We need a drone that takes a fire hose up the outside of a tall building and puts water where no ladder reaches. Pump and water stay in the truck. Fire brigades will buy it through equipment dealers, who also do the repairs, so a broken arm or leg has to be a workshop job with hand tools. We plan on 100 a year, and parts and labour must stay under 25,000 euros each or the dealers have no margin.

This multirotor has to lift 55 kg, which is 85 m of filled hose. The brigades' hose has a 25 mm bore and ends in a G1 swivel nut. The pump gives 20 bar, and I want 120 L/min at the full 85 m. Give me ten minutes aloft with all that hose on. If it snags, the pilot must be able to drop it from the ground, under pressure or not. One dead motor mustn't bring the thing down. On other jobs it carries four separate loads of 5 kg and lets them go one by one. The pilot needs a steady picture, ordinary and heat. Expect rain and spray all day.

Without the hose it may weigh 85 kg, so that four people can carry it. Packed, it goes through a van door 1.3 m wide and 1.1 m high, onto a floor 2.5 m long. Ready to fly, it has to fit a gap 2.6 m wide between parked cars. A 3 g landing without the hose shouldn't break it. Keep the supply below 60 V DC, since firemen will handle it wet. We're a small metalworking shop: we don't do composites, and any forming tool has to pay for itself within the first hundred.

# The design

**What the hose asks of the aircraft**

1. **Size for 140 kg.** The limits add up to 85 + 55 = 140 kg, or 1,373 N. The other loads are a 3 g landing, 85 × 9.81 × 3 = 2.5 kN, and the recoil of the jet.

2. **A 10 mm orifice.** At 120 L/min and 85 m, height takes 8.3 bar, friction in the 25 mm hose about 5.7 and the orifice 3.2. That is 17.2 of the pump's 20 bar, and the rest is for fittings. Near the ground the full 20 bar may reach the nozzle, and recoil is then 2 × 2 MPa × 78.5 mm² = 314 N.

**Lift in a 2.6 m gap**

3. **Eight rotors in four coaxial pairs.** Four single rotors of up to 1.25 m would fit the gap and use less power, but one dead motor drops the aircraft. Eight 1,016 mm rotors in one ring survive that, but spread about 3.5 m wide. Pairs on a 1,850 mm wheelbase measure 2.32 m over the blade tips. Each pair lifts about 560 N at full throttle (an estimate), so all four give 2,240 N, 1.6 times the weight.

4. **Direct-drive motors of 10 N m, 16 N m peak.** There is no reducer to wear or seal. Hover takes about 5.4 N m without the hose and an estimated 7 to 10 N m with all of it. Stators 33 mm long would give 8 N m, which the rear left motors pass with less than 30 kg of hose, and a burnt-out one could bring the aircraft down. Ours are 41 mm long, with fewer turns to keep 100 rpm/V, and cost about 2.7 kg over all eight places. At 85 kg the rear left pair lifts 407 N with the hose, against 186 N at 76 kg without it, so its motors may need 5.4 × 407 / 186 = 12 N m. That is still above their rating: unless they pass a heat run of ten minutes at that torque, they need stators 41 × 12 / 10 = 49 mm long. Each shaft runs in two 6003 bearings, held both ways because the lower motors hang.

5. **Batteries, not a supply cable.** Some 23 kW at 60 V is 383 A. At 5 A/mm², two conductors 85 m long would weigh about 117 kg. Four 12-cell packs hold 4 × 45.6 V × 30 Ah = 5.5 kWh and reach 12 × 4.35 = 52.2 V when full.

**Arms that fold without trusting the latch**

6. **Fold downward, with the pin under the tube.** Thrust gives 560 N × 0.505 m = 283 N m at the fold. With the pin 22 mm below the axis, thrust presses the end faces together above it. The pin takes 283 / 0.048 = 5.9 kN, or 59 MPa in double shear at 8 mm. A fold that opened under thrust would put over 5 kN on the hand latch. Here the latch holds only the arm's weight, and a spring plunger backs it up. The arms fold by 78°, which keeps the lower propellers off the lance's stays.

7. **Aluminium tube, 45 × 2.** At the outer end of the root block the moment is 560 × 0.69 = 386 N m, which gives 139 MPa in 6061-T6. Carbon tube would save about 1 kg over four arms, but we can't make it and the cost aim has no room for it. The fold's halves are 7075-T6. Their bushes and dowels are bonded, since a press fit would leave lasting stress in wet 7075.

**Water and recoil**

8. **A fixed lance, aimed by turning the aircraft.** Its mouth lies 1.79 m ahead of the centre, beyond the front blades. A nozzle swivelled 30° there would give 157 N × 1.79 m = 281 N m of yaw. All eight motors at peak torque total 128 N m. The barrel is 40 × 2 and the front pipe 32 × 2. At 20 bar the barrel's hoop stress is 2 × 36 / 4 = 18 MPa.

9. **Hang the hose on the frame, not on the lance.** A bail on the rear cross tube carries the 550 N, and a slack tail takes the water to the lance. The lance fills the centre line, so the bail hangs 91 mm to the left and 200 mm to the rear. At 85 kg the rear left pair then lifts about 407 N.

10. **Drop it in two moves.** An actuator opens the coupling's sleeve over 8 mm and pushes the socket off its plug over 24 mm, within its 35 mm stroke. Then the release draws its bolt: 2 × 0.12 × 550 = 132 N of friction against 180 N rated. At 4 and 3 mm/s this takes 8.8 + 4 = 13 s.

**Frame, legs and camera**

11. **Two 3 mm decks, 64 mm apart.** They hold the root blocks between them and the copper busbars and power board inside. Packs stand on top.

12. **Stainless leg hoops, 25 × 3.** Bending at R32 stretches the outer fibre by 12.5 / 32 = 39%, which annealed 304 bears and aluminium doesn't. In a level landing each leg takes 625 N at 164 mm from its saddle, or 100 MPa. On two legs that doubles to 201 MPa, and annealed 304 yields at about 205. A wall of 1.5 would see 334 MPa there and bend.

13. **Four releases on their own rail,** 100 mm ahead of the rear cross tube, so that loads fall clear of it.

14. **A three-axis gimbal on rubber dampers,** with a visible and a thermal camera. Its motors give 0.05 N m. A brass plug offsets 0.018 N m of imbalance about the roll axis.

**Making a hundred a year**

- Decks, webs, covers, trays and busbars are cut by laser, and folded where needed. They need no forming tools of their own.
- Root blocks, fold halves, pods and controller cases are milled from block. Motor bases, bells and shafts are turned.
- Clips, leg tees, stay brackets and gimbal arms are sintered PA12. Moulds for these wouldn't pay back in a hundred aircraft.
- The canopy is ASA drawn over one raised tool, so its walls have 3° of draft. The foam feet are pressed in a small two-part mould.
- Bought: blades, stators, magnets, controllers, packs, releases, coupling, cameras and flight controller.

**Leads**

- An 8 AWG pair and a signal lead run to each controller inside the arm. Silicone liners guard them at the fold, and each has 40 mm of slack.
- Every controller has a 150 A fuse and every pack a 300 A fuse. Full throttle can draw 8 × 170 = 1,360 A against 1,200 A of pack fuses, so it is for seconds only. After 3 s the flight controller cuts the total to 900 A, since blown fuses would drop the aircraft. That is three quarters of the fuses' rating, and the heaviest hover takes 33,000 / 45.6 = 724 A.

**Assembly and service**

1. Build motors, pods and arms on the bench.
2. Fit busbars and power board to the lower deck, then the arm roots, webs and upper deck.
3. Bolt on the legs, pin the arms, and bolt the leads down through the upper deck's opening.
4. Slide in the lance from the front; fit stays, bail, coupling and hose tail.
5. Fit gimbal, propellers, packs, canopy and mast.

To take an arm off, a dealer unbolts its leads under the battery tray, opens the lock and draws the hinge pin. A hoop comes off once the lance, stays, leads, skid tees, cross tubes and saddle bolts are undone.

**Check against the brief**

- 55 kg lifted: met on paper for thrust (407 N of about 560 N at the busiest pair). Motor heat above about 38 kg of hose, with the aircraft at 85 kg: not met at 10 N m, which lifts 186 × 10 / 5.4 = 344 N a pair; the motors must pass their test at 12 N m or get the 49 mm stators.
- 120 L/min at 85 m: met on paper, 17.2 bar before fittings and any hose along the ground, which takes 5.7 / 85 = 0.07 bar a metre; to be tested. 20 bar in the water path: to be tested for leaks.
- G1 and 25 mm hose: met, with a male G1 nipple on the anchor and a 25 mm tail.
- Ten minutes: to be tested. With 80% of the charge and 22 to 33 kW, I expect 8 to 12, so it may fall short. Ten minutes allow 5.5 × 0.8 × 6 = 26 kW; if hover takes more, the packs must grow, with their own weight reckoned in. The canopy's tool must wait for that test, since packs a quarter taller don't fit under it.
- Hose drop: not met at full throttle; below that, to be tested with and without pressure. 13 s is slow for a snag, and a pull above 300 / 0.24 = 1,250 N jams the release's bolt, so the pilot must not haul at full throttle. That pull can reach 2,240 − 76 × 9.81 = 1,494 N, so the hose needs an over-centre hook that opens under it, and the coupling a faster actuator. The hook's levers, and the force that the coupling's sleeve takes at 20 bar, are still to be worked out.
- One dead motor: to be tested. With the full hose, its partner gives about 280 N, and the neighbouring arms must take about 130 N more each, up to about 500 of their 560 N. Drop the hose at once, with the ground below kept clear.
- Four 5 kg loads: met for loads under 70 mm wide and 95 mm from front to back, one release each, but only with the hose tail taken off, since it hangs under one of them. The brigades must say whether theirs are larger; the releases would then have to move.
- Steady picture, ordinary and heat: to be tested.
- Rain and spray: to be tested. The canopy is sealed with foam, but the motors rely on varnish and bearing lips.
- 85 kg: met as modelled, estimated at 76 kg; with the hook, actuator and any larger packs, to be weighed. That leaves 9 kg. At 33 kW the packs need a quarter more than their 28 kg, so 2 kg remain for the hook, the actuator and what it takes to lift the added packs. Thicker legs add 1.4 kg and 49 mm stators 2.7, so all of these together would pass 85 kg: the packs must then store more per kilogram.
- Van: met. Folded it is about 1.03 m wide and 0.88 m high, for a door of 1.3 by 1.1 m; the lance, 2.12 m on a floor of 2.5 m, comes out whole. Stays and drop coupling must come off first, with hex keys and spanners, and nothing on the aircraft holds the folded arms, so it needs four straps, not in the model yet, to tie them to the legs.
- 2.6 m gap: met, 2.32 m.
- 3 g landing: to be tested. The sums above clear the hoops on four legs. On two, 201 of 205 MPa is too close, so they need a 4 mm wall, which brings it to 170. The printed tees and the arms' latches are still to be reckoned.
- Below 60 V: met, 52.2 V.
- Repair with hand tools: met for arms and legs, which are changed whole.
- Forming tools paid back within a hundred: not costed; each must be priced against making its parts without it. They are the canopy's tool, the feet's mould and the bending tools for legs and skids.
- 25,000 euros: not costed; bought parts, metal and hours must be added up before release. Aluminium tube and sheet, printed brackets and the short list of forming tools serve it.

**Before it lifts a full hose**

The model that follows doesn't yet have the hook, faster actuator, thicker legs, straps for the folded arms, longer stators or larger packs. All hold up its release, the stators only if the present ones overheat and the packs only if hover takes over 26 kW. So does the motors' heat run.

design.py (build123d, millimetres) builds the pieces and their assembly, and ends with product, the parts list, where each made piece names the folder of its shop programs. Its other words: bodies: what moves as one, the first standing still; joins: how the copies of a body hold; joints: a tree, each at 0 in the pose drawn; stops: copies that meet at the end of a range; followers: pushed along until they touch; springs: their two ends; cables: drawn only; order: each copy with the way it comes from, and how far; show: about six seconds of the product at work; slings: cloth or cord fast to two bodies; carries: the load of its use; yearly: how many are made in a year; spec: the ratings, loads, sizes and flows of such a product; drives: what moves each axis; tools: tool points with their payload; balances: it walks, flies, swims or balances. Part 1 of 5:

FILE: design.py
"""Coaxial hose-fed firefighting drone: four folding arms, eight rotors, a fixed lance and a gimbal camera."""

import functools
import math

from build123d import *


# ---------------------------------------------------------------- airframe
ARM_Z = 645  # height of the arm axes
ROTOR_R = 925  # half the wheelbase
ARM_ANGLES = (225, 315, 45, 135)  # front left, front right, rear right, rear left
DECK_T, DECK_GAP, DECK_EDGE = 3, 64, 0.4
FLOOR_Z = ARM_Z - DECK_GAP / 2  # top of the lower deck
ROOF_Z = ARM_Z + DECK_GAP / 2 + DECK_T  # top of the upper deck
LOWER_DECK = (236, 258, 293)  # half width, half length, distance to the cut corners
UPPER_DECK = (212, 241, 268)
DECK_WINDOW, PACK_BAY, FEED_BAY = 184, (112, 155), (116, 50)  # service opening over the power board and every terminal of the busbars
DRAIN_AT, DRAIN_D = (200, 120), 5
WEB_L, WEB_T, TAB_W, TAB_PITCH = 200, 2, 20, 130
WEB_SIDE, WEB_FRONT = 205, 234
STANDOFF_D, STANDOFF_THREAD, STANDOFF_SIDE = 10, 14, (150, 60)
ROOT_R, ROOT_SCREW = 184, (44, 27)  # middle of the block that holds an arm, and its screws
ROOT_L, ROOT_W, ROOT_END, ROOT_WALL, ROOT_THREAD = 102, 68, 14, 4, 15
HARNESS_HOLE, HARNESS_D = (45, 168), 14  # grommets for the leads to the landing gear
GROMMET_BORE, MAST_HOLE = 10, (185, 85)

# ---------------------------------------------------------------- arms and their folds
TUBE_D, TUBE_WALL, TUBE_SOCKET = 45, 2, 45.1
STUB_START = 130
FOLD_R, FOLD_ANGLE = 420, 78
SLEEVE_D, FORK_L, SLEEVE_L = 52, 90, 68
FORK_SOCKET, SLEEVE_SOCKET, CABLE_BORE = 72, 54, 26
LINER_BORE, LINER_L, SEAL_L = 21, 16, 7
POWER_LANE, SIGNAL_LANE, WHIP_LANE = 4, 8.5, 13  # of the leads, from the arm's axis
FORK_SCREW, SLEEVE_SCREW, WHIP_AT = 70, 48, 48  # from the fold
PIN_DROP, PIN_D, PIN_PLAY = 22, 8, 0.05
LUG_R, LUG_CORNER, LUG_OUT, LUG_IN, TONGUE = 7.5, 4, 17, 8.1, 7
KEEL_L, KEEL_DROP, RELIEF_R, FORK_SLOT = 14, 35, 11.5, 12
BUSH_D, BUSH_FLANGE, BUSH_L = 10, 14, 6.5
PIN_HEAD, CLIP_GROOVE, CLIP_T = 12, 6, 0.7  # DIN 6799 6
PAD_W, PAD_L, RIB_W, RIB_R = 18, 31, 8, 4.5
LOCK_Z, LOCK_PIVOT, LOCK_CATCH, LOCK_PIN, LOCK_ANGLE = 31, 9, 28, 4, 12
LOCK_HOLE = 4.03  # reamed, for a bonded dowel 4 m6: a press would leave a lasting stress in the wet 7075
DOWEL_HOLE = 3.98  # reamed, for a pressed dowel 4 m6
LEVER_W, LEVER_GAP, LEVER_TOP, LEVER_WEB, LEVER_CHEEK, LEVER_CORNER, LEVER_BLEND = 16, 8.4, 9.5, 4.5, 4.2, 4, 5.5
LEVER_FRONT, LEVER_HEEL, LEVER_TAIL, LEVER_RISE, PIVOT_HOLE = 5.5, 44, 64, 16.5, 4.05
TANG_W, TANG_T, TANG_L = 8, 2.5, 14  # the lever's tail is as wide as the tang in its nose
LEVER_NOSE, NOSE_W, NOSE_TOP, NOSE_R = 18, 11, 9, 5
HOOK_W, HOOK_AT = 4.5, (0.2 - LOCK_PIVOT - LOCK_CATCH, -0.15)  # the loaded flank clears the pin by 0.05, and the round end takes that up
SAFETY_AT, SAFETY_THREAD, SAFETY_PITCH, SAFETY_PIN, SAFETY_HOLE, SAFETY_STROKE = (-21, 0.5), 6, 0.75, 3, 3.3, 4.5  # second catch of the lever
SPRING_AT, SPRING_D, SPRING_WIRE, SPRING_SEAT, SPRING_FREE, SPRING_COILS = 11, 7, 0.9, 1, 14.5, 4  # 3.5 N at the shut lever's tail, 5.5 N at the open one's
SPRING_L = LOCK_Z + LEVER_TOP - LEVER_WEB - SLEEVE_D / 2 + SPRING_SEAT
TUBE_SLOT_AT, TUBE_SLOT = -10, (54, 18)  # cable ways inside the pod

# ---------------------------------------------------------------- pods
POD_L, POD_W, POD_H, POD_CHAMFER = 120, 66, 84, 6
POD_POCKET, POD_ROOF, POD_SLIT = (96, 57), 5, 1
POD_WINDOW_AT, POD_WINDOW = -5, (50, 20)
POD_BOLT, POD_BOLT_SEAT = (54, 27), 28
POD_PIN_X, POD_PIN_L, POD_PIN_HOLE = -54, 20, 4.2  # sets the rotor axis upright on the tube
COVER_T, COVER_SCREW = 2, (19.5, 35)
CASE_X, CASE_H, CASE_T, CASE_BASE = (-44, 46), 52, 24, 15
CASE_POCKET_AT, CASE_POCKET = -3, (72, 36, 12)
CASE_SCREW_X, CASE_SCREW_Z = (-39.5, 26), 22
PANEL_X, PANEL_H, LAMP_BLOCK = (14, 38), 34, 8
CROSS_AT, CROSS_L, CROSS_ANGLE = 27, 30, 55  # grooves in the panel
FIN_T, FIN_PITCH, FINS = 2.5, 5.5, 9
FIN_START = PANEL_X[0] + FIN_T / 2 - FINS * FIN_PITCH
LENS, LENS_AT, LENS_SCREW = (20, 46, 3), 13, 18
LAMP_POCKET, LAMP_LEAD_AT, LAMP_LEAD_HOLE = (12, 24, 4), -3.5, 4

# ---------------------------------------------------------------- motors, z from the pod's face
MOTOR_D, MOTOR_H, BELL_Z, BELL_TOP = 108, 66, 13, 4
NECK_D, NECK_H, DISH_D, DISH_H, DISH_T = 62, 5, 106, 12, 2.5
PILOT_D, PILOT_H, MOTOR_PCD = 40, 2, 50
LEAD_R, LEAD_W, LEAD_SPREAD = 26, 7.8, 14  # way of three 8 AWG phase leads, and the angle between them
BELL_HOLE_D, BELL_HOLE_Z = 2.5, 60.5
NOTCHES, NOTCH_W, NOTCH_R = 8, 6, 29
VENTS, VENT_R, VENT_W, VENT_ARC = 8, 41, 12, 18
BEARING = (17, 35, 10)  # 6003-2RS
BEARING_Z, BEARING_SEAT, BEARING_STOP = (6, 42), 34.98, 31
STATOR_D, STATOR_Z, STATOR_H, STATOR_SEAT, STATOR_STOP, SLOTS = 96, 15, 41, 41, 44, 36
MAGNET_D, MAGNET_BORE, MAGNET_Z, MAGNET_H, POLES = 105, 97, 14, 43, 42
BOSS_D, BOSS_Z, RING_FACE = 38, 54, 22
SHAFT_SEAT, SHAFT_HEAD, SHAFT_HEAD_H, RETAINER_T = 18, 21, 3, 3
HUB_W, HUB_R, HUB_FOOT, HUB_BAR, HUB_SCREW, PLATE_T = 32, 4, 6, 9, 10, 4
BLADE_PIVOT, BLADE_BOLT, BLADE_EYE, BLADE_T, BLADE_WASHER, BLADE_SWING = 34, 8, 28, 10, 1, 105
HUB_H = HUB_FOOT + HUB_BAR + BLADE_T + 2 * BLADE_WASHER
BLADE_BORE, BLADE_PLAY, BLADE_SEAT, BLADE_NIP = 11, 0.05, 2.5, 0.1  # sleeve on which a blade turns; the bolt nips the washers by as much as it is short
BLADE_Z = MOTOR_H + HUB_H - BLADE_WASHER - BLADE_T / 2
# Blade of a 40 x 13 inch propeller, with that pitch from three quarters of its radius to the tip: distance from the pivot, chord, angle, thickness, share of the chord ahead of the axis, drop
BLADE_ROWS = ((5, 23, 0, 8.6, 0.5, 0), (22, 26, 0, 9, 0.5, 0), (50, 34, 12, 8, 0.46, 0), (85, 58, 23, 7.5, 0.38, 0.5), (120, 84, 25, 7, 0.3, 1), (155, 90, 22, 6.5, 0.29, 1.5),
              (210, 85, 17, 5.6, 0.29, 2), (280, 74, 12, 4.6, 0.29, 3), (355, 59, 7.5, 3.6, 0.29, 4), (425, 40, 6.5, 2.6, 0.27, 5), (474, 16, 6, 1.4, 0.1, 6))
ROTOR_HAND = (1, -1, -1, 1, 1, -1, -1, 1)  # 1 turns counter-clockwise from above; upper and lower of each arm
ROTOR_POSE = (-96, -93, 96, 93, 87, 87, -87, -87)  # blades against their arm, upper and lower

# ---------------------------------------------------------------- canopy
RIM_Z, TOP_Z, CANOPY_WALL, CANOPY_EDGE, DRAFT = FLOOR_Z + 2, 857, 2.5, 6, 3
CANOPY = (229, 257, 285)  # half width, half length, distance to the corner facets
CHEEK_X, CHEEK_ANGLE = 129, 20  # narrow facet beside the front face
SKIRT, SKIRT_Z = (235, 254, 292), 702
BROW, CROWN, RIDGE = (249, 776), (195, 838), (150, TOP_Z)  # front slope, y and z
EAVE, SHOULDER = (218, 818), (161, TOP_Z)  # side slope, x and z
BROW_X, EAVE_Y = 151, 170
BOSS_R, BOSS_W, BOSS_TOP, NOTCH_D = 312, 68, 688, 50
GRIP_NOTCH, CUP_DEPTH, CUP_WALL = (48, 12), 11, 3
ARM_SEAL_R, ARM_SEAL_T, ARM_SEAL_NIP, TAIL_SEAL = 286, 12, 2, (250, 11, 3)
TAIL_Z, TAIL_Y, TAIL_W, TAIL_T, TAIL_FOOT, TAIL_WING = ARM_Z + NOTCH_D / 2, 212, 290, 2, 26, 50
TAIL_BOLT = (105, 241)
HINGE_X, HINGE_W, HINGE_LEAF, HINGE_T, HINGE_SCREW, CANOPY_ANGLE = 85, 40, 22, 4, (12, 14), 100
STOP_H, STOP_SEAT = 16, 5
BACKING, BACKING_T, BACKING_START = (230, 80), 1.5, 4
LATCH_X, LATCH_Y, LATCH_W, LATCH_D, LATCH_PIVOT, LATCH_SCREW, LATCH_ANGLE = 92, -269, 30, 14, 26, 9, 90
KEEPER_Z, KEEPER_SCREW = 683, 7
GASKET_W, GASKET_T = 14, 3

# ---------------------------------------------------------------- supply and avionics, all of it
PACK, PACK_PITCH, PACK_PLAY, SPACER_H = (92, 300, 125), 96, 0.5, 10
TRAY, TRAY_T, TRAY_LIP, TRAY_CORNER, PAD_T = (390, 310), 1.5, 20, 24, 4
PACK_Z = ROOF_Z + TRAY_T + PAD_T
STRAP_Y, STRAP_W, STRAP_T, STRAP_X = 25, 25, 1.5, 199
SOCKET_X, SOCKET_Y, SOCKET, SOCKET_SINK, SOCKET_SCREW, POLE_PITCH = (-66, -22, 22, 66), 192, (20, 40, 12), 2, 16, 18
PLUG_H = 26
BUSBAR_D, BUSBAR_T, BUSBAR_WINDOW, POST_R, POST_H = 104, 3, 50, 44, 12
PLUS_BAR_Z, MINUS_BAR_Z = FLOOR_Z + POST_H, FLOOR_Z + 2 * POST_H + BUSBAR_T
FUSE, LUG_HOLE, FUSE_BUSH = (20, 18, 10), 6.4, (12, 2)
ARM_FUSE, ARM_STUD, FEED_FUSE, GATHER_R = (70, 30), (68, 7), (102, 13), 122  # terminals, along and across an arm or the x axis
PACK_PLUS, PACK_MINUS, TAB_L, TONGUE_W, PAD_D = (28, 127), (22, 95), 20, 32, 24  # pitch and y of the packs' terminals
PACK_LUG, ARM_LUG, FEED_LUG = (9, 2, 14, 26), (7, 1.5, 12, 21), (4.5, 1, 11, 14)  # barrel, thickness and width of the palm, reach
BOARD_W, BOARD_T, BOARD_Z = 112, 1.6, FLOOR_Z + 3 * POST_H + 2 * BUSBAR_T
FEED_Y, SIGNAL_SOCKET = 14.5, 8  # the board's two inlets, and its two sockets toward each arm
# its other sockets: the way they face, and their place along that edge
SOCKETS = {"Flight controller": (270, -12), "Front leads": (270, 12), "Rail releases": (180, -14), "Packs": (180, 7), "Radio": (180, 16.5),
           "Hose release": (90, 15.5), "Arming A": (90, 4.5), "Arming B": (90, -4.5), "Height radar": (90, -17)}
PILOT_AT, AUTOPILOT, MOUNT_T = (0, -135), (76, 50, 22), 5
RADIO_AT, RADIO, RADIO_SCREW = (-175, 0), (44, 72, 20), 28

# ---------------------------------------------------------------- landing gear
LEG_D, LEG_WALL, LEG_SPLAY, LEG_BEND, SKID_WALL = 25, 3, 8, 32, 2
HOOP_Y, HOOP_Z, TRACK, SKID_Z = 200, 595, 582, 26.5
SADDLE_X, SADDLE_L, SADDLE_W, SADDLE_BOLT, SADDLE_SINK, SADDLE_SLIT = 114, 26, 54, (6, 20), 5, 1
SADDLE_H = FLOOR_Z - DECK_T - HOOP_Z
SKID_REAR, SKID_KNEE, SKID_TOE, SKID_ANGLE, SKID_BEND = 365, 358, 120, 25, 75
FOOT_Y, FOOT_L, FOOT_BORE, CAP_D, CAP_L = 305, 70, 24.6, 28, 14
TEE_D, TEE_SOCKET, TEE_L, TEE_H, TEE_SEAT, TEE_BOLT, TEE_NECK = 36, 35, 44, 62, 16, 42, 34
EYE_L, EYE_REACH, EYE_SEAT = 24, 48, 18
BAND_D, BAND_L, BAND_TAPER, LEG_STUD = 29, 24, 5, (12, 10)
INSERT_D, INSERT_L = LEG_D - 2 * LEG_WALL - 0.3, 20
CROSS_D, CROSS_WALL, CROSS_Z, RAIL_D, FRONT_RAIL_Z, REAR_RAIL_Z = 20, 4, 328, 16, 499, 525
PAYLOAD_Y, PAYLOAD_RAIL_L, RAIL_ARM_X, RAIL_ARM = 100, 340, 48, (16, 27)  # the releases hang ahead of the rear cross tube, so that their loads fall clear
END_START, END_SEAT, END_L, END_WALL = 7, 28, 48, 2
STUD_Z, STAY_Z, GAS_Z, RADAR_Z, BOOM_RING_Z = 269, 146, 104, 121, 526
TIE_Z, TIE_REACH = (272, 400), 23  # ties of the leads behind the front and the rear legs

# ---------------------------------------------------------------- water path
LANCE_Z, LANCE_WALL = 275, 2
BARREL_D, BARREL_Y = 40, (310, -868)
PIPE_D, PIPE_Y = 32, (-878, -1758)
REDUCER_D, REDUCER_SOCKET, REDUCER_PORT = 47, 32, 24
INLET_SPIGOT, INLET_FLANGE, BARB_L, HOSE_D, HOSE_BORE, WATERWAY = 40, 6, 34, 28, 25, 20
G1, G1_PITCH, NIPPLE_L, NIPPLE_RELIEF = 33.25, 2.309, 18, (29.8, 4)  # pipe thread ISO 228 G1
G34, G34_PITCH, G34_CORE, PORT_L, PORT_THREAD = 26.44, 1.814, 24.5, 12, 14  # pipe thread ISO 228 G3/4
COUPLING_D, COUPLING_L, COUPLING_STROKE, STEM = 44, 60, 8, (28, 24)
COUPLING_NECK, PLUG_FLATS = 36, 41
STEM_AT, SLEEVE_AT, DROP_PLAY, DROP_STROKE = 20, (25, 45), 0.5, 35  # along the coupling
ACTUATOR, ACTUATOR_SCREW, ROD_RISE, ROD_D, ROD_IN, DROP_PLATE_T = (36, 20, 80), 13, 31, 9, 65, 4
HEX_FLATS, HEX_L, CUFF_D, FERRULE_D, FERRULE_L, FERRULE_LIP = 32, 7, 28.5, 30, 26, 1.5  # hose fittings
HOSE_FLAT, HOSE_TAPER, HOSE_TWIST = (41, 8), 60, 22  # width and thickness of the empty hose, the length over which it goes from round to flat, and the lean of its lower run
# points of the hose's loop, each with its heading
HOSE_WAY = (((-89, 72, 241), (0.03, -1, 0)), ((-85, 8, 180), (0.04, 0, -1)), ((-60, 100, 110), (0.26, 1, -0.24)), ((-4, 400, 68), (0.08, 1, 0)), ((4, 525, 172), (0, 0, 1)))
ANCHOR_W, ANCHOR_OFFSET, ANCHOR_LEG, ANCHOR_BEND = 36, 19, 28, 45  # its waterway passes behind the axle and turns over it
ANCHOR_EYE, ANCHOR_LUG, ANCHOR_POSE = 7, 8, 35  # on the ground its inlet leans so far to the rear
NOSE_SPIGOT, NOSE_L, NOSE_THREAD, NOSE_PITCH = 30, 24, 34, 1.5
ORIFICE, NOZZLE_FLANGE, NOZZLE_MOUTH, RING_D, RING_L, RING_SCREW = 10, 4, 27, 42, 32, 5
HANGER_D, HANGER_T, HANGER_NECK, HANGER_EAR = 48, 26, 24, (20, 35)
YOKE_Y, YOKE_EYE, STAY_D, STAY_FOOT = -995, 30, 12, (268, -230, 149)
STAY_EYE_T, STAY_SHOULDER, STAY_SPIGOT, LUG_T = 5, 20, 20, 5
CLIP_Y, CLIP_X = -386, 37
BAIL_X, BAIL_W, BAIL_Z, BAIL_WIRE, BAIL_HEAD = -91, 60, 194, 3, (5.5, 1.5)
BAIL_D, BAIL_BAR_D, BAIL_WAIST, BAIL_END, AXLE_GROOVE = 6, 8, 20, 4, 5  # axle and top bar; grooves for DIN 6799 5

# ---------------------------------------------------------------- gimbal and accessories
GIMBAL_Y, CAMERA_Z, CAMERA, CAMERA_R, CAMERA_WALL, FACE_T = -295, 372, (102, 62, 60), 8, 2.5, 4
LENSES = ((-29, 28), (21, 42))  # thermal and visible: x, diameter
FACE_SCREW, PORT_D, PLUG_L = (45, 24), 18, 10
GM_D, GM_H, GM_BORE, GM_SCREW, ARM_T = 30, 19, 5, 6.5, 5  # gimbal motor
ROLL_ARM_Y, POST_W = 47, 15
ARM_RIB, LEAD_GROOVE, ROLL_BEND = 7, 4, 20  # the arms are deeper by the rib between their motors' seats
DAMPER, DAMPER_H, DAMPER_D, DAMPER_HOLE, DAMPER_PLATE_T = (46, 28), 15, 15, 8, 1.5
BLOCK_W, BLOCK_Z, BLOCK_SCREW = 40, (485, 519), 13
YAW_Z = BLOCK_Z[0] - DAMPER_H - 2 * DAMPER_PLATE_T  # top of the yaw motor
EYE_X, EYE_BOX, EYE_DROP, EYE_SCREW = (-169, -92), (32, 40, 30), 14, 14  # pilot's camera and laser ranger
RELEASE_X, RELEASE, HOOK_DROP = (-156, -86, 86, 156), (46, 44, 18), 37
RELEASE_AHEAD, THROAT_BEVEL = 30, 3  # the housing lies ahead of the hook, whose throat is bevelled, so that a load can rock sideways on the bolt
BOLT_D, BOLT_STROKE = 5, 12  # sliding bolt of a release
BOLT_DROP = HOOK_DROP + (BAIL_D + BOLT_D) / 2
FLOOD_AT, FLOOD, BOOM_D, BOOM_Z, BOOM_Y = (-320, 485), (40, 36, 84), 14, 514, -176
MAST_AT, MAST_D, MAST_TOP, PUCK_D, PUCK_H, MAST_BASE = (263, 150), 8, 862, 52, 16, (18, 26)
AERIAL_X, AERIAL_L, WHIP_L, WHIP_LEAN = (-127, -81), 70, 86, 23

PITCH = {2.5: 0.45, 3: 0.5, 4: 0.7, 5: 0.8, 6: 1.0, 8: 1.25}  # ISO metric coarse
CLINCH = {3: (4.2, 6.3, 1.5), 5: (6.4, 8.7, 2), 6: (8.7, 11, 4)}  # self-clinching nuts: hole, body, height
CLINCH_HOLE = CLINCH[3][0]
CLEAR = {2.5: 2.9, 3: 3.4, 4: 4.5, 5: 5.5, 6: 6.6}
ON_BASE = (Align.CENTER, Align.CENTER, Align.MIN)
HANGING = (Align.CENTER, Align.CENTER, Align.MAX)
SUB = Mode.SUBTRACT


def sin(angle):
    return math.sin(math.radians(angle))


def cos(angle):
    return math.cos(math.radians(angle))


def tan(angle):
    return math.tan(math.radians(angle))


def leg_x(z):
    """Half the distance between the legs' axes at height z."""
    return TRACK / 2 - (z - SKID_Z) * tan(LEG_SPLAY)


def corners(x, y):
    return [(x, y), (-x, y), (-x, -y), (x, -y)]


def on_arm(angle, r, across=0):
    return (r * cos(angle) - across * sin(angle), r * sin(angle) + across * cos(angle))


def octagon(half_x, half_y, corner):
    """Corners of a rectangle that is cut square to the four arms."""
    reach = corner * math.sqrt(2)
    a, b = reach - half_y, reach - half_x
    return [(half_x, b), (a, half_y), (-a, half_y), (-half_x, b), (-half_x, -b), (-a, -half_y), (a, -half_y), (half_x, -b)]


def half_section(points):
    """Sketch of a turned piece from (diameter, z) pairs."""
    with BuildSketch(Plane.XZ) as sketch:
        with BuildLine():
            Polyline(*[(d / 2, z) for d, z in points], close=True)
        make_face()
    return sketch.sketch


def core_depth(d, depth):
    """Depth of the core hole of a blind thread."""
    return depth + 3 * PITCH[d]


@functools.cache
def tapped(d, depth):
    """A blind tapped hole that runs from z = 0 downward."""
    with BuildPart() as hole:
        Cylinder(d / 2, depth, align=HANGING)
        Cylinder((d - PITCH[d]) / 2, core_depth(d, depth), align=HANGING)
    return hole.part


def facing(at, normal):
    return Plane(at, z_dir=normal).location


def aimed(at, toward):
    """A place in the plan whose x points toward another."""
    return Pos(*at) * Rot(0, 0, math.degrees(math.atan2(toward[1] - at[1], toward[0] - at[0])))


ROOT_SCREWS = [on_arm(a, ROOT_R + x, y) for a in ARM_ANGLES for x, y in corners(*ROOT_SCREW)]
SADDLE_BOLTS = [(x, y + s * SADDLE_BOLT[1]) for x, y in corners(SADDLE_X + SADDLE_BOLT[0], HOOP_Y) for s in (-1, 1)]
STANDOFFS = corners(*STANDOFF_SIDE) + SADDLE_BOLTS
WEBS = [Pos(0, -WEB_FRONT), Pos(WEB_SIDE, 0) * Rot(0, 0, 90), Pos(-WEB_SIDE, 0) * Rot(0, 0, 90)]
POSTS = [on_arm(a, POST_R) for a in (0, 90, 180, 270)]
LATCH_SCREWS = [(s * LATCH_X + k * LATCH_SCREW, LATCH_Y) for s in (-1, 1) for k in (-1, 1)]
RADIO_SCREWS = [(RADIO_AT[0], s * RADIO_SCREW) for s in (-1, 1)]
TAIL_BOLTS = [(s * TAIL_BOLT[0], TAIL_BOLT[1]) for s in (-1, 1)]
SOCKET_SCREWS = [(x + s * SOCKET_SCREW, SOCKET_Y) for x in SOCKET_X for s in (-1, 1)]
GROMMETS = corners(*HARNESS_HOLE) + [MAST_HOLE]


# ================================================================ centre frame
def make_lower_deck():
    with BuildPart() as deck:
        with BuildSketch() as plan:
            Polygon(*octagon(*LOWER_DECK), align=None)
            with Locations((-LATCH_X, LATCH_Y + 5), (LATCH_X, LATCH_Y + 5)):
                Rectangle(LATCH_W + 6, LATCH_D + 14)
            with Locations((MAST_AT[0] - 12, MAST_AT[1])):
                Rectangle(50, 44)
            fillet(plan.vertices(), 4)
            with Locations(*ROOT_SCREWS):
                Circle(CLEAR[6] / 2, mode=SUB)
            with Locations(*STANDOFFS, *[(x, 0) for x in AERIAL_X]):
                Circle(CLEAR[5] / 2, mode=SUB)
            with Locations(*POSTS, *LATCH_SCREWS, *RADIO_SCREWS, *TAIL_BOLTS):
                Circle(CLEAR[4] / 2, mode=SUB)
            with Locations(*GROMMETS):
                Circle(HARNESS_D / 2, mode=SUB)
            with Locations(*corners(*DRAIN_AT)):
                Circle(DRAIN_D / 2, mode=SUB)
            with Locations(MAST_AT):
                Circle(5.25, mode=SUB)
            with Locations(*WEBS):
                with GridLocations(TAB_PITCH, 0, 2, 1):
                    Rectangle(TAB_W + 0.4, WEB_T + 0.3, mode=SUB)
        extrude(amount=DECK_T)
        underside, top = deck.faces().filter_by(Plane.XY).sort_by(Axis.Z)
        slots = [wire for wire in underside.inner_wires() if len(wire.edges()) > 1]
        chamfer([edge for wire in (top.outer_wire(), underside.outer_wire(), *slots) for edge in wire.edges()], DECK_EDGE)
    return deck.part


def make_upper_deck():
    with BuildPart() as deck:
        with BuildSketch() as plan:
            Polygon(*octagon(*UPPER_DECK), align=None)
            fillet(plan.vertices(), 10)
            RegularPolygon(DECK_WINDOW / 2, 8, major_radius=False, rotation=22.5, mode=SUB)
            RectangleRounded(*PACK_BAY, 10, align=(Align.CENTER, Align.MIN), mode=SUB)
            RectangleRounded(*FEED_BAY, 10, align=(Align.MIN, Align.CENTER), mode=SUB)
            with Locations(PILOT_AT):
                RectangleRounded(AUTOPILOT[0] + 10, AUTOPILOT[1] + 10, 10, mode=SUB)
            with Locations(*ROOT_SCREWS):
                Circle(CLEAR[6] / 2, mode=SUB)
            with Locations(*STANDOFFS):
                Circle(CLEAR[5] / 2, mode=SUB)
            with Locations(*[(x, SOCKET_Y) for x in SOCKET_X]):
                Rectangle(SOCKET[0] + 0.5, SOCKET[1] + 0.5, mode=SUB)
            with Locations(*corners(STRAP_X, STRAP_Y)):
                SlotOverall(STRAP_W + 6, 4, rotation=90, mode=SUB)
            with Locations(*WEBS):
                with GridLocations(TAB_PITCH, 0, 2, 1):
                    Rectangle(TAB_W + 0.4, WEB_T + 0.3, mode=SUB)
        extrude(amount=DECK_T)
        with Locations(*[(x, y, DECK_T) for x, y in SOCKET_SCREWS]):
            Hole(1.5)  # M3
    return deck.part


def make_web():
    """Stiffens the decks' edges."""
    with BuildPart() as web:
        with BuildSketch():
            Rectangle(WEB_L, DECK_GAP)
            with GridLocations(TAB_PITCH, 0, 2, 1):
                Rectangle(TAB_W, DECK_GAP + 2 * DECK_T - 1)
            with GridLocations(WEB_L / 3, 0, 3, 1):
                SlotOverall(56, 36, mode=SUB)
        extrude(amount=WEB_T)
    return web.part


def make_standoff():
    with BuildPart() as standoff:
        Cylinder(STANDOFF_D / 2, DECK_GAP, align=ON_BASE)
        chamfer(standoff.edges().filter_by(GeomType.CIRCLE), 0.5)
        with Locations(Pos(0, 0, DECK_GAP), Rot(180, 0, 0)):
            add(tapped(5, STANDOFF_THREAD), mode=SUB)
    return standoff.part


def make_root_block():
    """Holds an arm's stub, whose axis is x, in its end walls."""
    with BuildPart() as block:
        with BuildSketch():
            RectangleRounded(ROOT_L, ROOT_W, 2)
            RectangleRounded(ROOT_L - 2 * ROOT_END, ROOT_W - 2 * ROOT_WALL, 9, mode=SUB)
        extrude(amount=DECK_GAP / 2, both=True)
        with Locations(*[facing((s * ROOT_L / 2, 0, 0), (s, 0, 0)) for s in (-1, 1)]):
            CounterSinkHole(TUBE_SOCKET / 2, TUBE_SOCKET / 2 + 0.6, ROOT_L / 2, 90)
        with Locations(*[facing((x, y, s * DECK_GAP / 2), (0, 0, s)) for x, y in corners(*ROOT_SCREW) for s in (-1, 1)]):
            add(tapped(6, ROOT_THREAD), mode=SUB)
        with Locations(facing((-ROOT_SCREW[0], ROOT_W / 2, 0), (0, 1, 0))):
            Hole(2, ROOT_W / 2)  # M4
    return block.part


def make_gasket():
    """Foam strip under the canopy's rim."""
    with BuildPart() as gasket:
        with BuildSketch():
            Polygon(*octagon(*LOWER_DECK), align=None)
            Polygon(*octagon(*(v - GASKET_W for v in LOWER_DECK)), align=None, mode=SUB)
            with Locations((0, TAIL_Y)):
                Rectangle(TAIL_W + 1, 100, align=(Align.CENTER, Align.MIN), mode=SUB)
        extrude(amount=GASKET_T)
    return gasket.part


# ================================================================ arms: x runs outward
def make_arm_stub():
    length = FOLD_R - FORK_L + FORK_SOCKET - STUB_START
    with BuildPart() as stub:
        with BuildSketch(Plane.YZ):
            Circle(TUBE_D / 2)
            Circle(TUBE_D / 2 - TUBE_WALL, mode=SUB)
        extrude(amount=length)
        with Locations((FOLD_R - FORK_SCREW - STUB_START, 0, 0)):
            Cylinder(CLEAR[3] / 2, TUBE_D, rotation=(90, 0, 0), mode=SUB)
        with Locations(facing((ROOT_R - ROOT_SCREW[0] - STUB_START, TUBE_D / 2, 0), (0, 1, 0))):
            Hole(CLEAR[4] / 2, 2 * TUBE_WALL)
        with Locations((FOLD_R - WHIP_AT - STUB_START, 0, 0)):
            Cylinder(CLEAR[5] / 2, TUBE_D, align=HANGING, mode=SUB)
    return stub.part


TUBE_START = FOLD_R + SLEEVE_L - SLEEVE_SOCKET
TUBE_L = ROTOR_R + POD_L / 2 - 1 - TUBE_START


def make_arm_tube():
    with BuildPart() as tube:
        with BuildSketch(Plane.YZ):
            Circle(TUBE_D / 2)
            Circle(TUBE_D / 2 - TUBE_WALL, mode=SUB)
        extrude(amount=TUBE_L)
        with BuildSketch(Plane.XZ):
            with Locations((FOLD_R + SLEEVE_SCREW - TUBE_START, 0)):
                Circle(CLEAR[3] / 2)
            with Locations((ROTOR_R + TUBE_SLOT_AT - TUBE_START, 0)):
                SlotOverall(*TUBE_SLOT)
        extrude(amount=TUBE_D, both=True, mode=SUB)
        with Locations((ROTOR_R + POD_PIN_X - TUBE_START, 0, 0)):
            Cylinder(POD_PIN_HOLE / 2, TUBE_D, mode=SUB)
    return tube.part


def swelling(half_width, height):
    """Section of the sleeve with a flat above or below, which runs into the round on both sides."""
    r, up = SLEEVE_D / 2, math.copysign(1, height)
    turn = math.atan2(abs(height), half_width) - math.acos(r / math.hypot(half_width, height))
    y, z = r * math.cos(turn), up * r * math.sin(turn)
    with BuildSketch(Plane.YZ) as sketch:
        with BuildLine():
            Polyline((y, z), (half_width, height), (-half_width, height), (-y, z))
            ThreePointArc((-y, z), (0, -up * r), (y, z))
        make_face()
    return sketch.sketch


def knuckle(way):
    """Side view of a hinge lug that points along way."""
    with BuildSketch(Plane.XZ) as sketch:
        with Locations((way * LUG_R / 2, -PIN_DROP)):
            lug = Rectangle(LUG_R, 2 * LUG_R)
        fillet(lug.vertices().group_by(Axis.X)[-1 if way > 0 else 0], LUG_CORNER)
    return sketch.sketch


def heel(way):
    """What is cut from under a hinge lug: the slanted faces of fork and sleeve meet when the arm is folded."""
    run = tan(FOLD_ANGLE / 2)
    with BuildSketch(Plane.XZ) as sketch:
        with BuildLine():
            Polyline((-way * LUG_R * run, -PIN_DROP - LUG_R), (way * 12, -PIN_DROP - LUG_R), (way * 12, -PIN_DROP - 20), (-way * 20 * run, -PIN_DROP - 20), close=True)
        make_face()
        fillet(sketch.vertices().sort_by_distance((0, -PIN_DROP, 0))[0], 3.2)
    return sketch.sketch


def lock_rib(reach):
    """Side view of the rib that carries a pin of the lock, reach from the fold."""
    way = math.copysign(1, reach)
    with BuildSketch(Plane.XZ) as sketch:
        with Locations((0, SLEEVE_D / 2 - 1)):
            rib = Rectangle(abs(reach) + RIB_R, LOCK_Z + RIB_R - SLEEVE_D / 2 + 1, align=(Align.MIN if way > 0 else Align.MAX, Align.MIN))
        fillet(rib.vertices().sort_by_distance((way * 99, 99, 0))[0], RIB_R)
    return sketch.sketch


def make_arm_fork():
    """Fixed half of the fold; the origin lies in the parting face. The grain runs along the arm."""
    with BuildPart() as fork:
        with BuildSketch(Plane.YZ):
            Circle(SLEEVE_D / 2)
        extrude(amount=-FORK_L)
        extrude(swelling(PAD_W / 2, SLEEVE_D / 2), LOCK_CATCH + RIB_R, dir=(-1, 0, 0))
        extrude(swelling(LUG_OUT, -KEEL_DROP), KEEL_L, dir=(-1, 0, 0))
        extrude(lock_rib(-LOCK_CATCH), RIB_W / 2, both=True)
        extrude(knuckle(1), LUG_OUT, both=True)
        extrude(heel(1), SLEEVE_D, both=True, mode=SUB)
        with Locations((0, 0, -KEEL_DROP)):
            Box(2 * FORK_SLOT, 2 * LUG_IN, KEEL_DROP - 5, align=ON_BASE, mode=SUB)
        with Locations(*[facing((0, s * LUG_OUT, -PIN_DROP), (0, s, 0)) for s in (-1, 1)]):
            Cylinder(RELIEF_R, SLEEVE_D / 2, align=ON_BASE, mode=SUB)
        with Locations(facing((-FORK_L, 0, 0), (-1, 0, 0))):
            CounterSinkHole(TUBE_SOCKET / 2, TUBE_SOCKET / 2 + 0.6, FORK_SOCKET, 90)
            Hole(CABLE_BORE / 2, FORK_L)
        with BuildSketch(Plane.XZ):
            with Locations((0, -PIN_DROP)):
                Circle(PIN_D / 2)
            with Locations((-LOCK_CATCH, LOCK_Z)):
                Circle(LOCK_HOLE / 2)
            with Locations((LOCK_PIVOT + SAFETY_AT[0], LOCK_Z + SAFETY_AT[1])):
                Circle(SAFETY_HOLE / 2)
            with Locations((-FORK_SCREW, 0)):
                Circle(1.5)  # M3
        extrude(amount=SLEEVE_D, both=True, mode=SUB)
        with Locations((-WHIP_AT, 0, 0)):
            Cylinder(2.5, SLEEVE_D, align=HANGING, mode=SUB)  # M5
        with Locations((-FORK_SCREW, 0, 0)):
            Cylinder(1.5, SLEEVE_D + 2, mode=SUB)  # M3, ports for the adhesive
    return fork.part


def make_arm_sleeve():
    """Folding half of the fold; the origin lies in the parting face. The grain runs along the arm."""
    with BuildPart() as sleeve:
        with BuildSketch(Plane.YZ):
            Circle(SLEEVE_D / 2)
        extrude(amount=SLEEVE_L)
        extrude(swelling(PAD_W / 2, SLEEVE_D / 2), PAD_L, dir=(1, 0, 0))
        extrude(swelling(LUG_OUT, -KEEL_DROP), KEEL_L, dir=(1, 0, 0))
        extrude(lock_rib(LOCK_PIVOT), RIB_W / 2, both=True)
        extrude(knuckle(-1), TONGUE, both=True)
        extrude(heel(-1), SLEEVE_D, both=True, mode=SUB)
        with Locations(*[facing((0, s * TONGUE, -PIN_DROP), (0, s, 0)) for s in (-1, 1)]):
            Cylinder(RELIEF_R, SLEEVE_D / 2, align=ON_BASE, mode=SUB)
        with Locations(facing((SLEEVE_L, 0, 0), (1, 0, 0))):
            CounterSinkHole(TUBE_SOCKET / 2, TUBE_SOCKET / 2 + 0.6, SLEEVE_SOCKET, 90)
            Hole(CABLE_BORE / 2, SLEEVE_L)
        with BuildSketch(Plane.XZ):
            with Locations((0, -PIN_DROP)):
                Circle(BUSH_D / 2)
            with Locations((LOCK_PIVOT, LOCK_Z)):
                Circle(LOCK_HOLE / 2)
            with Locations((SLEEVE_SCREW, 0)):
                Circle(1.5)  # M3
        extrude(amount=SLEEVE_D, both=True, mode=SUB)
        with Locations((LOCK_PIVOT + SPRING_AT, 0, SLEEVE_D / 2)):
            Hole(SPRING_D / 2 + 0.25, SPRING_SEAT)
        with Locations((SLEEVE_SCREW, 0, 0)):
            Cylinder(1.5, SLEEVE_D + 2, mode=SUB)  # M3, ports for the adhesive
    return sleeve.part


PIN_GRIP, PIN_SHANK = 2 * LUG_OUT + 0.2, PIN_D - PIN_PLAY
HINGE_PIN = [(0, 2), (PIN_HEAD - 1, 2), (PIN_HEAD, 1.5), (PIN_HEAD, 0), (PIN_SHANK, 0), (PIN_SHANK, -PIN_GRIP), (CLIP_GROOVE, -PIN_GRIP), (CLIP_GROOVE, -PIN_GRIP - CLIP_T - 0.05),
             (PIN_SHANK, -PIN_GRIP - CLIP_T - 0.05), (PIN_SHANK, -PIN_GRIP - 2.3), (PIN_SHANK - 1, -PIN_GRIP - 2.8), (0, -PIN_GRIP - 2.8)]
HINGE_BUSH = [(PIN_D, 1), (BUSH_FLANGE, 1), (BUSH_FLANGE, 0), (BUSH_D - 0.04, 0), (BUSH_D - 0.04, 0.3 - BUSH_L), (BUSH_D - 0.64, -BUSH_L), (PIN_D, -BUSH_L)]


def make_hinge_pin():
    with BuildPart() as pin:
        revolve(half_section(HINGE_PIN), Axis.Z)
    return pin.part


def make_hinge_bush():
    with BuildPart() as bush:
        revolve(half_section(HINGE_BUSH), Axis.Z)
    return bush.part


def make_lock_lever():
    """Hooks over the fork's pin; the origin is its pivot. Its spring bears on the tang. Either cheek takes the safety plunger."""
    under = LEVER_TOP - LEVER_WEB
    with BuildPart() as lever:
        with BuildSketch(Plane.XZ) as side:
            with BuildLine():
                Polyline((-LEVER_HEEL, under), (-LEVER_HEEL, -LEVER_CHEEK), (LEVER_FRONT, -LEVER_CHEEK), (LEVER_FRONT, under - 4), (TANG_L, under - 4), (TANG_L, under + TANG_T),
                         (LEVER_FRONT - 1.5, under + TANG_T), (-1, LEVER_TOP), (3 - LEVER_HEEL, LEVER_TOP))
                back = RadiusArc((-LEVER_TAIL, LEVER_RISE), (3 - LEVER_HEEL, LEVER_TOP), 36)
                grip = RadiusArc((-LEVER_TAIL, LEVER_RISE - 2), (-LEVER_HEEL, under), 24)
                Line(back @ 0, grip @ 0)
            make_face()
            fillet(side.vertices().group_by(Axis.Y)[0], LEVER_CORNER)
            for corner in ((-LEVER_HEEL, under), (3 - LEVER_HEEL, LEVER_TOP), (-1, LEVER_TOP), (LEVER_FRONT - 1.5, under + TANG_T)):
                fillet(side.vertices().sort_by_distance((*corner, 0))[0], LEVER_BLEND)
        extrude(amount=LEVER_W / 2, both=True)
        with BuildSketch():
            Rectangle(2 * LEVER_TAIL + 2, TANG_W)
            with Locations(((LEVER_FRONT - LEVER_HEEL) / 2, 0)):
                Rectangle(LEVER_FRONT + LEVER_HEEL, LEVER_W)
        extrude(amount=2 * LEVER_RISE, both=True, mode=Mode.INTERSECT)
        with BuildSketch(Plane.XZ):
            Circle(PIVOT_HOLE / 2)
            with Locations(HOOK_AT):
                Circle(HOOK_W / 2)
                Rectangle(HOOK_W, 2 * LEVER_CHEEK, align=(Align.CENTER, Align.MAX))
            with Locations(SAFETY_AT):
                Circle(SAFETY_THREAD / 2)  # M6 x 0.75
        extrude(amount=LEVER_W / 2, both=True, mode=SUB)
        with Locations((0, 0, under)):
            Box(2 * LEVER_TAIL, LEVER_GAP, 20, align=HANGING, mode=SUB)
    return lever.part


def make_lock_nose():
    """Bonded on the lever's tang: it seats and shrouds the spring, and meets the sleeve when the lever is lifted. The origin is the pivot."""
    under, centre = LEVER_TOP - LEVER_WEB, LEVER_NOSE - NOSE_R
    low = (NOSE_R - LOCK_Z + SLEEVE_D / 2 + centre * sin(LOCK_ANGLE)) / cos(LOCK_ANGLE) - NOSE_R
    with BuildPart() as nose:
        with BuildSketch(Plane.XZ) as side:
            with Locations((LEVER_FRONT, low)):
                Rectangle(LEVER_NOSE - LEVER_FRONT, NOSE_TOP - low, align=(Align.MIN, Align.MIN))
            fillet(side.vertices().group_by(Axis.X)[-1], NOSE_R)
        extrude(amount=NOSE_W / 2, both=True)
        with Locations((0, 0, under + TANG_T / 2)):
            Box(2 * TANG_L + 0.4, TANG_W + 0.2, TANG_T + 0.1, mode=SUB)
        with Locations((SPRING_AT, 0, under)):
            Cylinder(SPRING_D / 2 + 0.4, SPRING_L, align=HANGING, mode=SUB)
    return nose.part


def make_lock_spring():
    with BuildPart() as spring:
        Cylinder(SPRING_D / 2, SPRING_L, align=ON_BASE)
        Hole(SPRING_D / 2 - SPRING_WIRE)
    return spring.part


SAFETY_CHEEK, SAFETY_H = (LEVER_W - LEVER_GAP) / 2 - 0.2, 8


def make_safety_body():
    """Index plunger in the lever's cheek, whose face is z = 0."""
    with BuildPart() as body:
        with BuildSketch():
            RegularPolygon(4, 6, major_radius=False)
        extrude(amount=3)
        with Locations((0, 0, -SAFETY_CHEEK)):
            Cylinder(SAFETY_THREAD / 2, SAFETY_CHEEK + SAFETY_H, align=ON_BASE)
        Hole(SAFETY_PIN / 2 + 0.02)
    return body.part


def make_safety_pin():
    """Springs into the fork's rib."""
    tip = -SAFETY_CHEEK - SAFETY_STROKE + 0.5
    with BuildPart() as pin:
        revolve(half_section([(0, tip), (SAFETY_PIN - 1, tip), (SAFETY_PIN, tip + 0.5), (SAFETY_PIN, SAFETY_H), (6, SAFETY_H), (9, SAFETY_H + 3), (9, SAFETY_H + 5), (0, SAFETY_H + 5)]), Axis.Z)
    return pin.part


def make_stub_seal():
    """Split insert that shuts a stub against water and grips its leads."""
    with BuildPart() as seal:
        with BuildSketch():
            Circle(TUBE_D / 2 - TUBE_WALL + 1)
            with Locations(*corners(POWER_LANE, POWER_LANE)):
                Circle(3.05, mode=SUB)
            with GridLocations(2 * SIGNAL_LANE, 0, 2, 1):
                Circle(1.55, mode=SUB)
            with Locations((0, -WHIP_LANE)):
                Circle(1.05, mode=SUB)
        extrude(amount=SEAL_L)
    return seal.part


def make_slot_liner():
    """Edge trim in a cable slot of the arm tube."""
    with BuildPart() as liner:
        with BuildSketch():
            SlotOverall(*(size + 0.2 for size in TUBE_SLOT))
            SlotOverall(*(size - 2 for size in TUBE_SLOT), mode=SUB)
        extrude(amount=7)
    return liner.part


# ================================================================ pods: x runs outward, z is the rotor axis
def lead_slot(width=LEAD_W):
    """Way of the phase leads, between two screws of the motor."""
    with BuildSketch() as sketch:
        SlotArc(CenterArc((0, 0), LEAD_R, 90 - LEAD_SPREAD, 2 * LEAD_SPREAD), width)
    return sketch.sketch


def make_pod_half():
    """Two of these clamp the arm tube; each carries one motor."""
    top = POD_H / 2
    with BuildPart() as pod:
        with Locations((0, 0, POD_SLIT / 2)):
            Box(POD_L, POD_W, top - POD_SLIT / 2, align=ON_BASE)
        chamfer(pod.edges().filter_by(Axis.X).group_by(Axis.Z)[-1], POD_CHAMFER)
        with BuildSketch():
            RectangleRounded(*POD_POCKET, 7)
        extrude(amount=top - POD_ROOF, mode=SUB)
        with Locations((POD_WINDOW_AT, 0, 0)):
            Box(POD_WINDOW[0], POD_W, POD_WINDOW[1], align=ON_BASE, mode=SUB)
        Cylinder(TUBE_D / 2, POD_L, rotation=(0, 90, 0), mode=SUB)
        with BuildSketch(Plane.XY.offset(top)):
            Circle(PILOT_D / 2)
            with PolarLocations(MOTOR_PCD / 2, 4, 45):
                Circle(CLEAR[5] / 2)
        extrude(amount=-POD_ROOF, mode=SUB)
        extrude(lead_slot(), top, dir=(0, 0, 1), mode=SUB)
        with Locations(*[(s * POD_BOLT[0], POD_BOLT[1], top) for s in (-1, 1)]):
            CounterBoreHole(CLEAR[4] / 2, 4, top - POD_BOLT_SEAT)
        with Locations(*[facing((s * POD_BOLT[0], -POD_BOLT[1], POD_SLIT / 2), (0, 0, -1)) for s in (-1, 1)]):
            add(tapped(4, 14), mode=SUB)
        with Locations(*[facing((POD_L / 2, s * COVER_SCREW[0], COVER_SCREW[1]), (1, 0, 0)) for s in (-1, 1)]):
            add(tapped(3, 7.5), mode=SUB)
        with Locations((POD_PIN_X, 0, top)):
            Hole(DOWEL_HOLE / 2)
        with Locations(*[(x, 0, CASE_SCREW_Z) for x in CASE_SCREW_X]):
            Cylinder(1.5, POD_W, rotation=(90, 0, 0), mode=SUB)  # M3
    return pod.part


def make_pod_cover():
    with BuildPart() as cover:
        with BuildSketch() as face:
            Rectangle(POD_W, POD_H)
            chamfer(face.vertices(), POD_CHAMFER)
            fillet(face.vertices(), 3)
            with Locations(*corners(*COVER_SCREW)):
                Circle(CLEAR[3] / 2, mode=SUB)
        extrude(amount=COVER_T)
    return cover.part


CASE_SCREWS = [(x, s * CASE_SCREW_Z) for x in CASE_SCREW_X for s in (-1, 1)]

def make_controller_case():
    """Heat sink of one speed controller, with the lamp in its outer end; z points away from the pod."""
    with BuildPart() as case:
        with BuildSketch():
            with Locations((sum(CASE_X) / 2, 0)):
                RectangleRounded(CASE_X[1] - CASE_X[0], CASE_H, 2)
        extrude(amount=CASE_BASE)
        with BuildSketch(Plane.XY.offset(CASE_BASE)) as raised:
            with Locations((CASE_X[1] - LAMP_BLOCK / 2, 0)):
                RectangleRounded(LAMP_BLOCK, CASE_H, 2)
            with Locations((sum(PANEL_X) / 2, 0)):
                Rectangle(PANEL_X[1] - PANEL_X[0], PANEL_H)
            fillet([v for v in raised.vertices() if abs(abs(v.Y) - PANEL_H / 2) < 0.01], 2)
            with Locations(*[(FIN_START + k * FIN_PITCH, 0) for k in range(FINS)]):
                Rectangle(FIN_T, CASE_H)
        extrude(amount=CASE_T - CASE_BASE)
        with BuildSketch(Plane.XY.offset(CASE_T)):
            with Locations((CROSS_AT, 0)):
                SlotCenterToCenter(CROSS_L, 1.5, rotation=CROSS_ANGLE)
                SlotCenterToCenter(CROSS_L, 1.5, rotation=-CROSS_ANGLE)
        extrude(amount=-0.5, mode=SUB)
        with BuildSketch():
            with Locations((CASE_POCKET_AT, 0)):
                RectangleRounded(*CASE_POCKET[:2], 4.5)
        extrude(amount=CASE_POCKET[2], mode=SUB)
        with Locations(*[(x, y, CASE_BASE) for x, y in CASE_SCREWS]):
            Hole(CLEAR[3] / 2)
        end = Plane((CASE_X[1], 0, LENS_AT), x_dir=(0, 0, 1), z_dir=(1, 0, 0))
        with BuildSketch(end):
            RectangleRounded(*LAMP_POCKET[:2], 2.5)
        extrude(amount=-LAMP_POCKET[2], mode=SUB)
        with Locations(end):
            with GridLocations(0, 2 * LENS_SCREW, 1, 2):
                add(tapped(3, 6.5), mode=SUB)
            with Locations((LAMP_LEAD_AT, 0)):
                Hole(LAMP_LEAD_HOLE / 2, 16)  # way of the lamp's lead
    return case.part


def make_lens():
    with BuildPart() as lens:
        with BuildSketch() as face:
            Rectangle(*LENS[:2])
            chamfer(face.vertices(), 3)
            with GridLocations(0, 2 * LENS_SCREW, 1, 2):
                Circle(CLEAR[3] / 2, mode=SUB)
        extrude(amount=LENS[2])
    return lens.part


def make_speed_controller():
    """Potted power stage."""
    length, width, depth = CASE_POCKET
    with BuildPart() as unit:
        with BuildSketch(Plane.XY.offset(depth)):
            RectangleRounded(length - 6, width - 2, 4)
        extrude(amount=-7)
        with Locations((-25, 0, depth - 7)):
            with GridLocations(0, 10, 1, 3):
                Cylinder(4, 14, rotation=(0, 90, 0))  # capacitors
    return unit.part


def make_lamp():
    with BuildPart() as lamp:
        with BuildSketch():
            RectangleRounded(LAMP_POCKET[0] - 1, LAMP_POCKET[1] - 1, 2.5)
        extrude(amount=1.6)
        with Locations((0, 0, 1.6)):
            with GridLocations(0, 7, 1, 3):
                Box(5, 5, 1.6, align=ON_BASE)
    return lamp.part


# ================================================================ motors: z = 0 is the pod's face
TOWER_H = BEARING_Z[1] + BEARING[2]
BASE_OUTSIDE = [(PILOT_D - 1, -PILOT_H), (PILOT_D - 0.06, 0.47 - PILOT_H), (PILOT_D - 0.06, 0), (NECK_D, 0), (NECK_D, NECK_H), (DISH_D - 6, NECK_H), (DISH_D, NECK_H + 3), (DISH_D, DISH_H)]
BASE_TOWER = [(NECK_D, DISH_H), (STATOR_STOP, DISH_H), (STATOR_STOP, STATOR_Z), (STATOR_SEAT - 0.05, STATOR_Z), (STATOR_SEAT - 0.05, TOWER_H - 0.5), (STATOR_SEAT - 1.05, TOWER_H)]
BASE_TOP_SEAT = [(BEARING[1] + 1, TOWER_H), (BEARING_SEAT, TOWER_H - 0.5), (BEARING_SEAT, BEARING_Z[1]), (BEARING_STOP, BEARING_Z[1])]
BASE_LOW_SEAT = [(BEARING_STOP, BEARING_Z[0] + BEARING[2]), (BEARING_SEAT, BEARING_Z[0] + BEARING[2]), (BEARING_SEAT, 0.5 - PILOT_H), (BEARING[1] + 1, -PILOT_H)]
DISH_BORE = DISH_D - 8


def vent():
    with BuildSketch() as sketch:
        SlotArc(CenterArc((0, 0), VENT_R, -VENT_ARC / 2, VENT_ARC), VENT_W)
    return sketch.sketch


def make_motor_base():
    """Carries the stator and both bearings."""
    floor = [(DISH_BORE, DISH_H), (DISH_BORE, NECK_H + DISH_T), (NECK_D, NECK_H + DISH_T)]
    with BuildPart() as base:
        revolve(half_section(BASE_OUTSIDE + floor + BASE_TOWER + BASE_TOP_SEAT + BASE_LOW_SEAT), Axis.Z)
        with BuildSketch():
            with PolarLocations(0, VENTS):
                add(vent())
            with PolarLocations(MOTOR_PCD / 2, 4, 45):
                Circle(2.5)  # M5
            add(lead_slot())
        extrude(amount=DISH_H, mode=SUB)
        with BuildSketch():
            with PolarLocations(NOTCH_R + 2, NOTCHES, 180 / NOTCHES):
                SlotCenterToCenter(4, NOTCH_W)
        extrude(amount=NECK_H - 1, mode=SUB)
    return base.part


BELL_OUTSIDE = [(MOTOR_D - 1, BELL_Z), (MOTOR_D, BELL_Z + 0.5), (MOTOR_D, MOTOR_H - 8), (MOTOR_D - 2, MOTOR_H - 7), (MOTOR_D - 2, MOTOR_H - 3), (MOTOR_D - 8, MOTOR_H)]
BELL_INSIDE = [(MAGNET_BORE, MOTOR_H - BELL_TOP), (MAGNET_BORE, MAGNET_Z + MAGNET_H), (MAGNET_D, MAGNET_Z + MAGNET_H), (MAGNET_D, BELL_Z)]
BELL_BOSS = [(SHAFT_SEAT + 1, MOTOR_H), (SHAFT_SEAT, MOTOR_H - 0.5), (SHAFT_SEAT, TOWER_H), (RING_FACE, TOWER_H), (RING_FACE, BOSS_Z), (BOSS_D, BOSS_Z), (BOSS_D, MOTOR_H - BELL_TOP)]


BELL_HOLES = [Plane((*on_arm(a, MOTOR_D / 2), BELL_HOLE_Z), z_dir=(*on_arm(a, 1), 0)) for a in range(0, 360, 360 // VENTS)]  # they fling out the water that comes in by the vents


def make_motor_bell():
    with BuildPart() as bell:
        revolve(half_section(BELL_OUTSIDE + BELL_BOSS + BELL_INSIDE), Axis.Z)
        with BuildSketch(Plane.XY.offset(MOTOR_H)):
            with PolarLocations(0, VENTS):
                add(vent())
        extrude(amount=-BELL_TOP, mode=SUB)
        with Locations(*[(x, y, MOTOR_H) for x, y in corners(HUB_SCREW, HUB_SCREW)]):
            Hole(2, MOTOR_H - BOSS_Z)  # M4
        with Locations(*BELL_HOLES):
            Hole(BELL_HOLE_D / 2, 8)
    return bell.part


SHAFT_END = BEARING_Z[0] + 0.3
MOTOR_SHAFT = [(0, SHAFT_END), (BEARING[0] - 1, SHAFT_END), (BEARING[0], SHAFT_END + 0.5), (BEARING[0], TOWER_H + 1), (SHAFT_SEAT + 0.04, TOWER_H + 2), (SHAFT_SEAT + 0.04, MOTOR_H),
               (SHAFT_HEAD - 0.05, MOTOR_H), (SHAFT_HEAD - 0.05, MOTOR_H + SHAFT_HEAD_H - 0.5), (SHAFT_HEAD - 1.05, MOTOR_H + SHAFT_HEAD_H), (0, MOTOR_H + SHAFT_HEAD_H)]
SPACER = (RING_FACE - 1, BEARING[0] + 0.2)
SPACER_L = BEARING_Z[1] - BEARING_Z[0] - BEARING[2]


def make_motor_shaft():
    """Its head holds the bell and centres the hub."""
    with BuildPart() as shaft:
        revolve(half_section(MOTOR_SHAFT), Axis.Z)
        with Locations(facing((0, 0, SHAFT_END), (0, 0, -1))):
            add(tapped(6, 12), mode=SUB)
    return shaft.part


def make_bearing_spacer():
    with BuildPart() as spacer:
        Cylinder(SPACER[0] / 2, SPACER_L, align=ON_BASE)
        Hole(SPACER[1] / 2)
    return spacer.part


def make_shaft_retainer():
    with BuildPart() as retainer:
        Cylinder(RING_FACE / 2, RETAINER_T, align=ON_BASE)
        Hole(CLEAR[6] / 2)
    return retainer.part


def make_lead_sleeve():
    """Keeps the three phase leads off the edges of the pod and of the motor's base."""
    with BuildPart() as sleeve:
        with BuildSketch(Plane.XY.offset(-POD_ROOF - 1)):
            add(lead_slot(LEAD_W + 0.2))
            add(lead_slot(LEAD_W - 1.6), mode=SUB)
        extrude(amount=POD_ROOF + DISH_H + 1)
    return sleeve.part


def make_lead_bush(d, bore, length):
    """Lines a hole that leads pass."""
    with BuildPart() as bush:
        Cylinder(d / 2, length, align=ON_BASE)
        Hole(bore / 2)
    return bush.part


def make_stator():
    """Laminated core on its carrier, with the end turns of the winding."""
    with BuildPart() as stator:
        with BuildSketch():
            Circle(STATOR_D / 2)
            with PolarLocations(STATOR_D / 2, SLOTS):
                Rectangle(4, 2, mode=SUB)
            with PolarLocations(28, 6, 0):
                Circle(4.5, mode=SUB)
            Circle(STATOR_SEAT / 2, mode=SUB)
        extrude(amount=STATOR_H)
        revolve(half_section([(68, -2), (72, -4), (86, -4), (90, -2), (90, STATOR_H + 2), (86, STATOR_H + 4), (72, STATOR_H + 4), (68, STATOR_H + 2)]), Axis.Z)
    return stator.part


def make_magnet_ring():
    """Steel yoke with bonded magnets."""
    with BuildPart() as ring:
        with BuildSketch():
            Circle((MAGNET_D - 0.06) / 2)
            Circle(MAGNET_BORE / 2, mode=SUB)
            with PolarLocations(MAGNET_BORE / 2, POLES):
                Rectangle(4, 1.2, mode=SUB)
        extrude(amount=MAGNET_H)
    return ring.part


def make_bearing_ring(bore, outside):
    with BuildPart() as ring:
        Cylinder(outside / 2, BEARING[2], align=ON_BASE)
        Hole(bore / 2)
    return ring.part


def hub_outline():
    """Two eyes, joined by tangents to the corners of the post."""
    eye, corner = BLADE_EYE / 2 - 2, HUB_W / 2 - HUB_R
    span = BLADE_PIVOT - corner
    slant = math.degrees(math.acos((HUB_R - eye) / math.hypot(span, corner)) - math.atan2(corner, span))
    with BuildSketch() as sketch:
        with BuildLine():
            end = CenterArc((BLADE_PIVOT, 0), eye, -slant, 2 * slant)
            turn = CenterArc((corner, corner), HUB_R, slant, 90 - slant)
            mirror([Line(end @ 1, turn @ 0), turn, Line(turn @ 1, (0, HUB_W / 2))], Plane.XZ)
            mirror(about=Plane.YZ)
        make_face()
    return sketch.sketch


def make_hub():
    """Stands on the bell; the blades fold between its bar and the hub plate."""
    with BuildPart() as hub:
        with BuildSketch():
            RectangleRounded(HUB_W, HUB_W, HUB_R)
        extrude(amount=HUB_H)
        with BuildSketch(Plane.XY.offset(HUB_FOOT)):
            add(hub_outline())
        extrude(amount=HUB_BAR)
        with Locations(Rot(180, 0, 0)):
            CounterSinkHole(SHAFT_HEAD / 2, SHAFT_HEAD / 2 + 0.4, SHAFT_HEAD_H + 0.5, 90)
        with Locations((0, 0, HUB_H)):
            Hole(8)
            with Locations(*corners(HUB_SCREW, HUB_SCREW)):
                Hole(CLEAR[4] / 2)
        with Locations((0, 0, HUB_FOOT + HUB_BAR)):
            with GridLocations(2 * BLADE_PIVOT, 0, 2, 1):
                CounterBoreHole(BLADE_BOLT / 2, BLADE_BORE / 2, BLADE_SEAT, HUB_BAR)  # M8, under the seat of the sleeve
    return hub.part
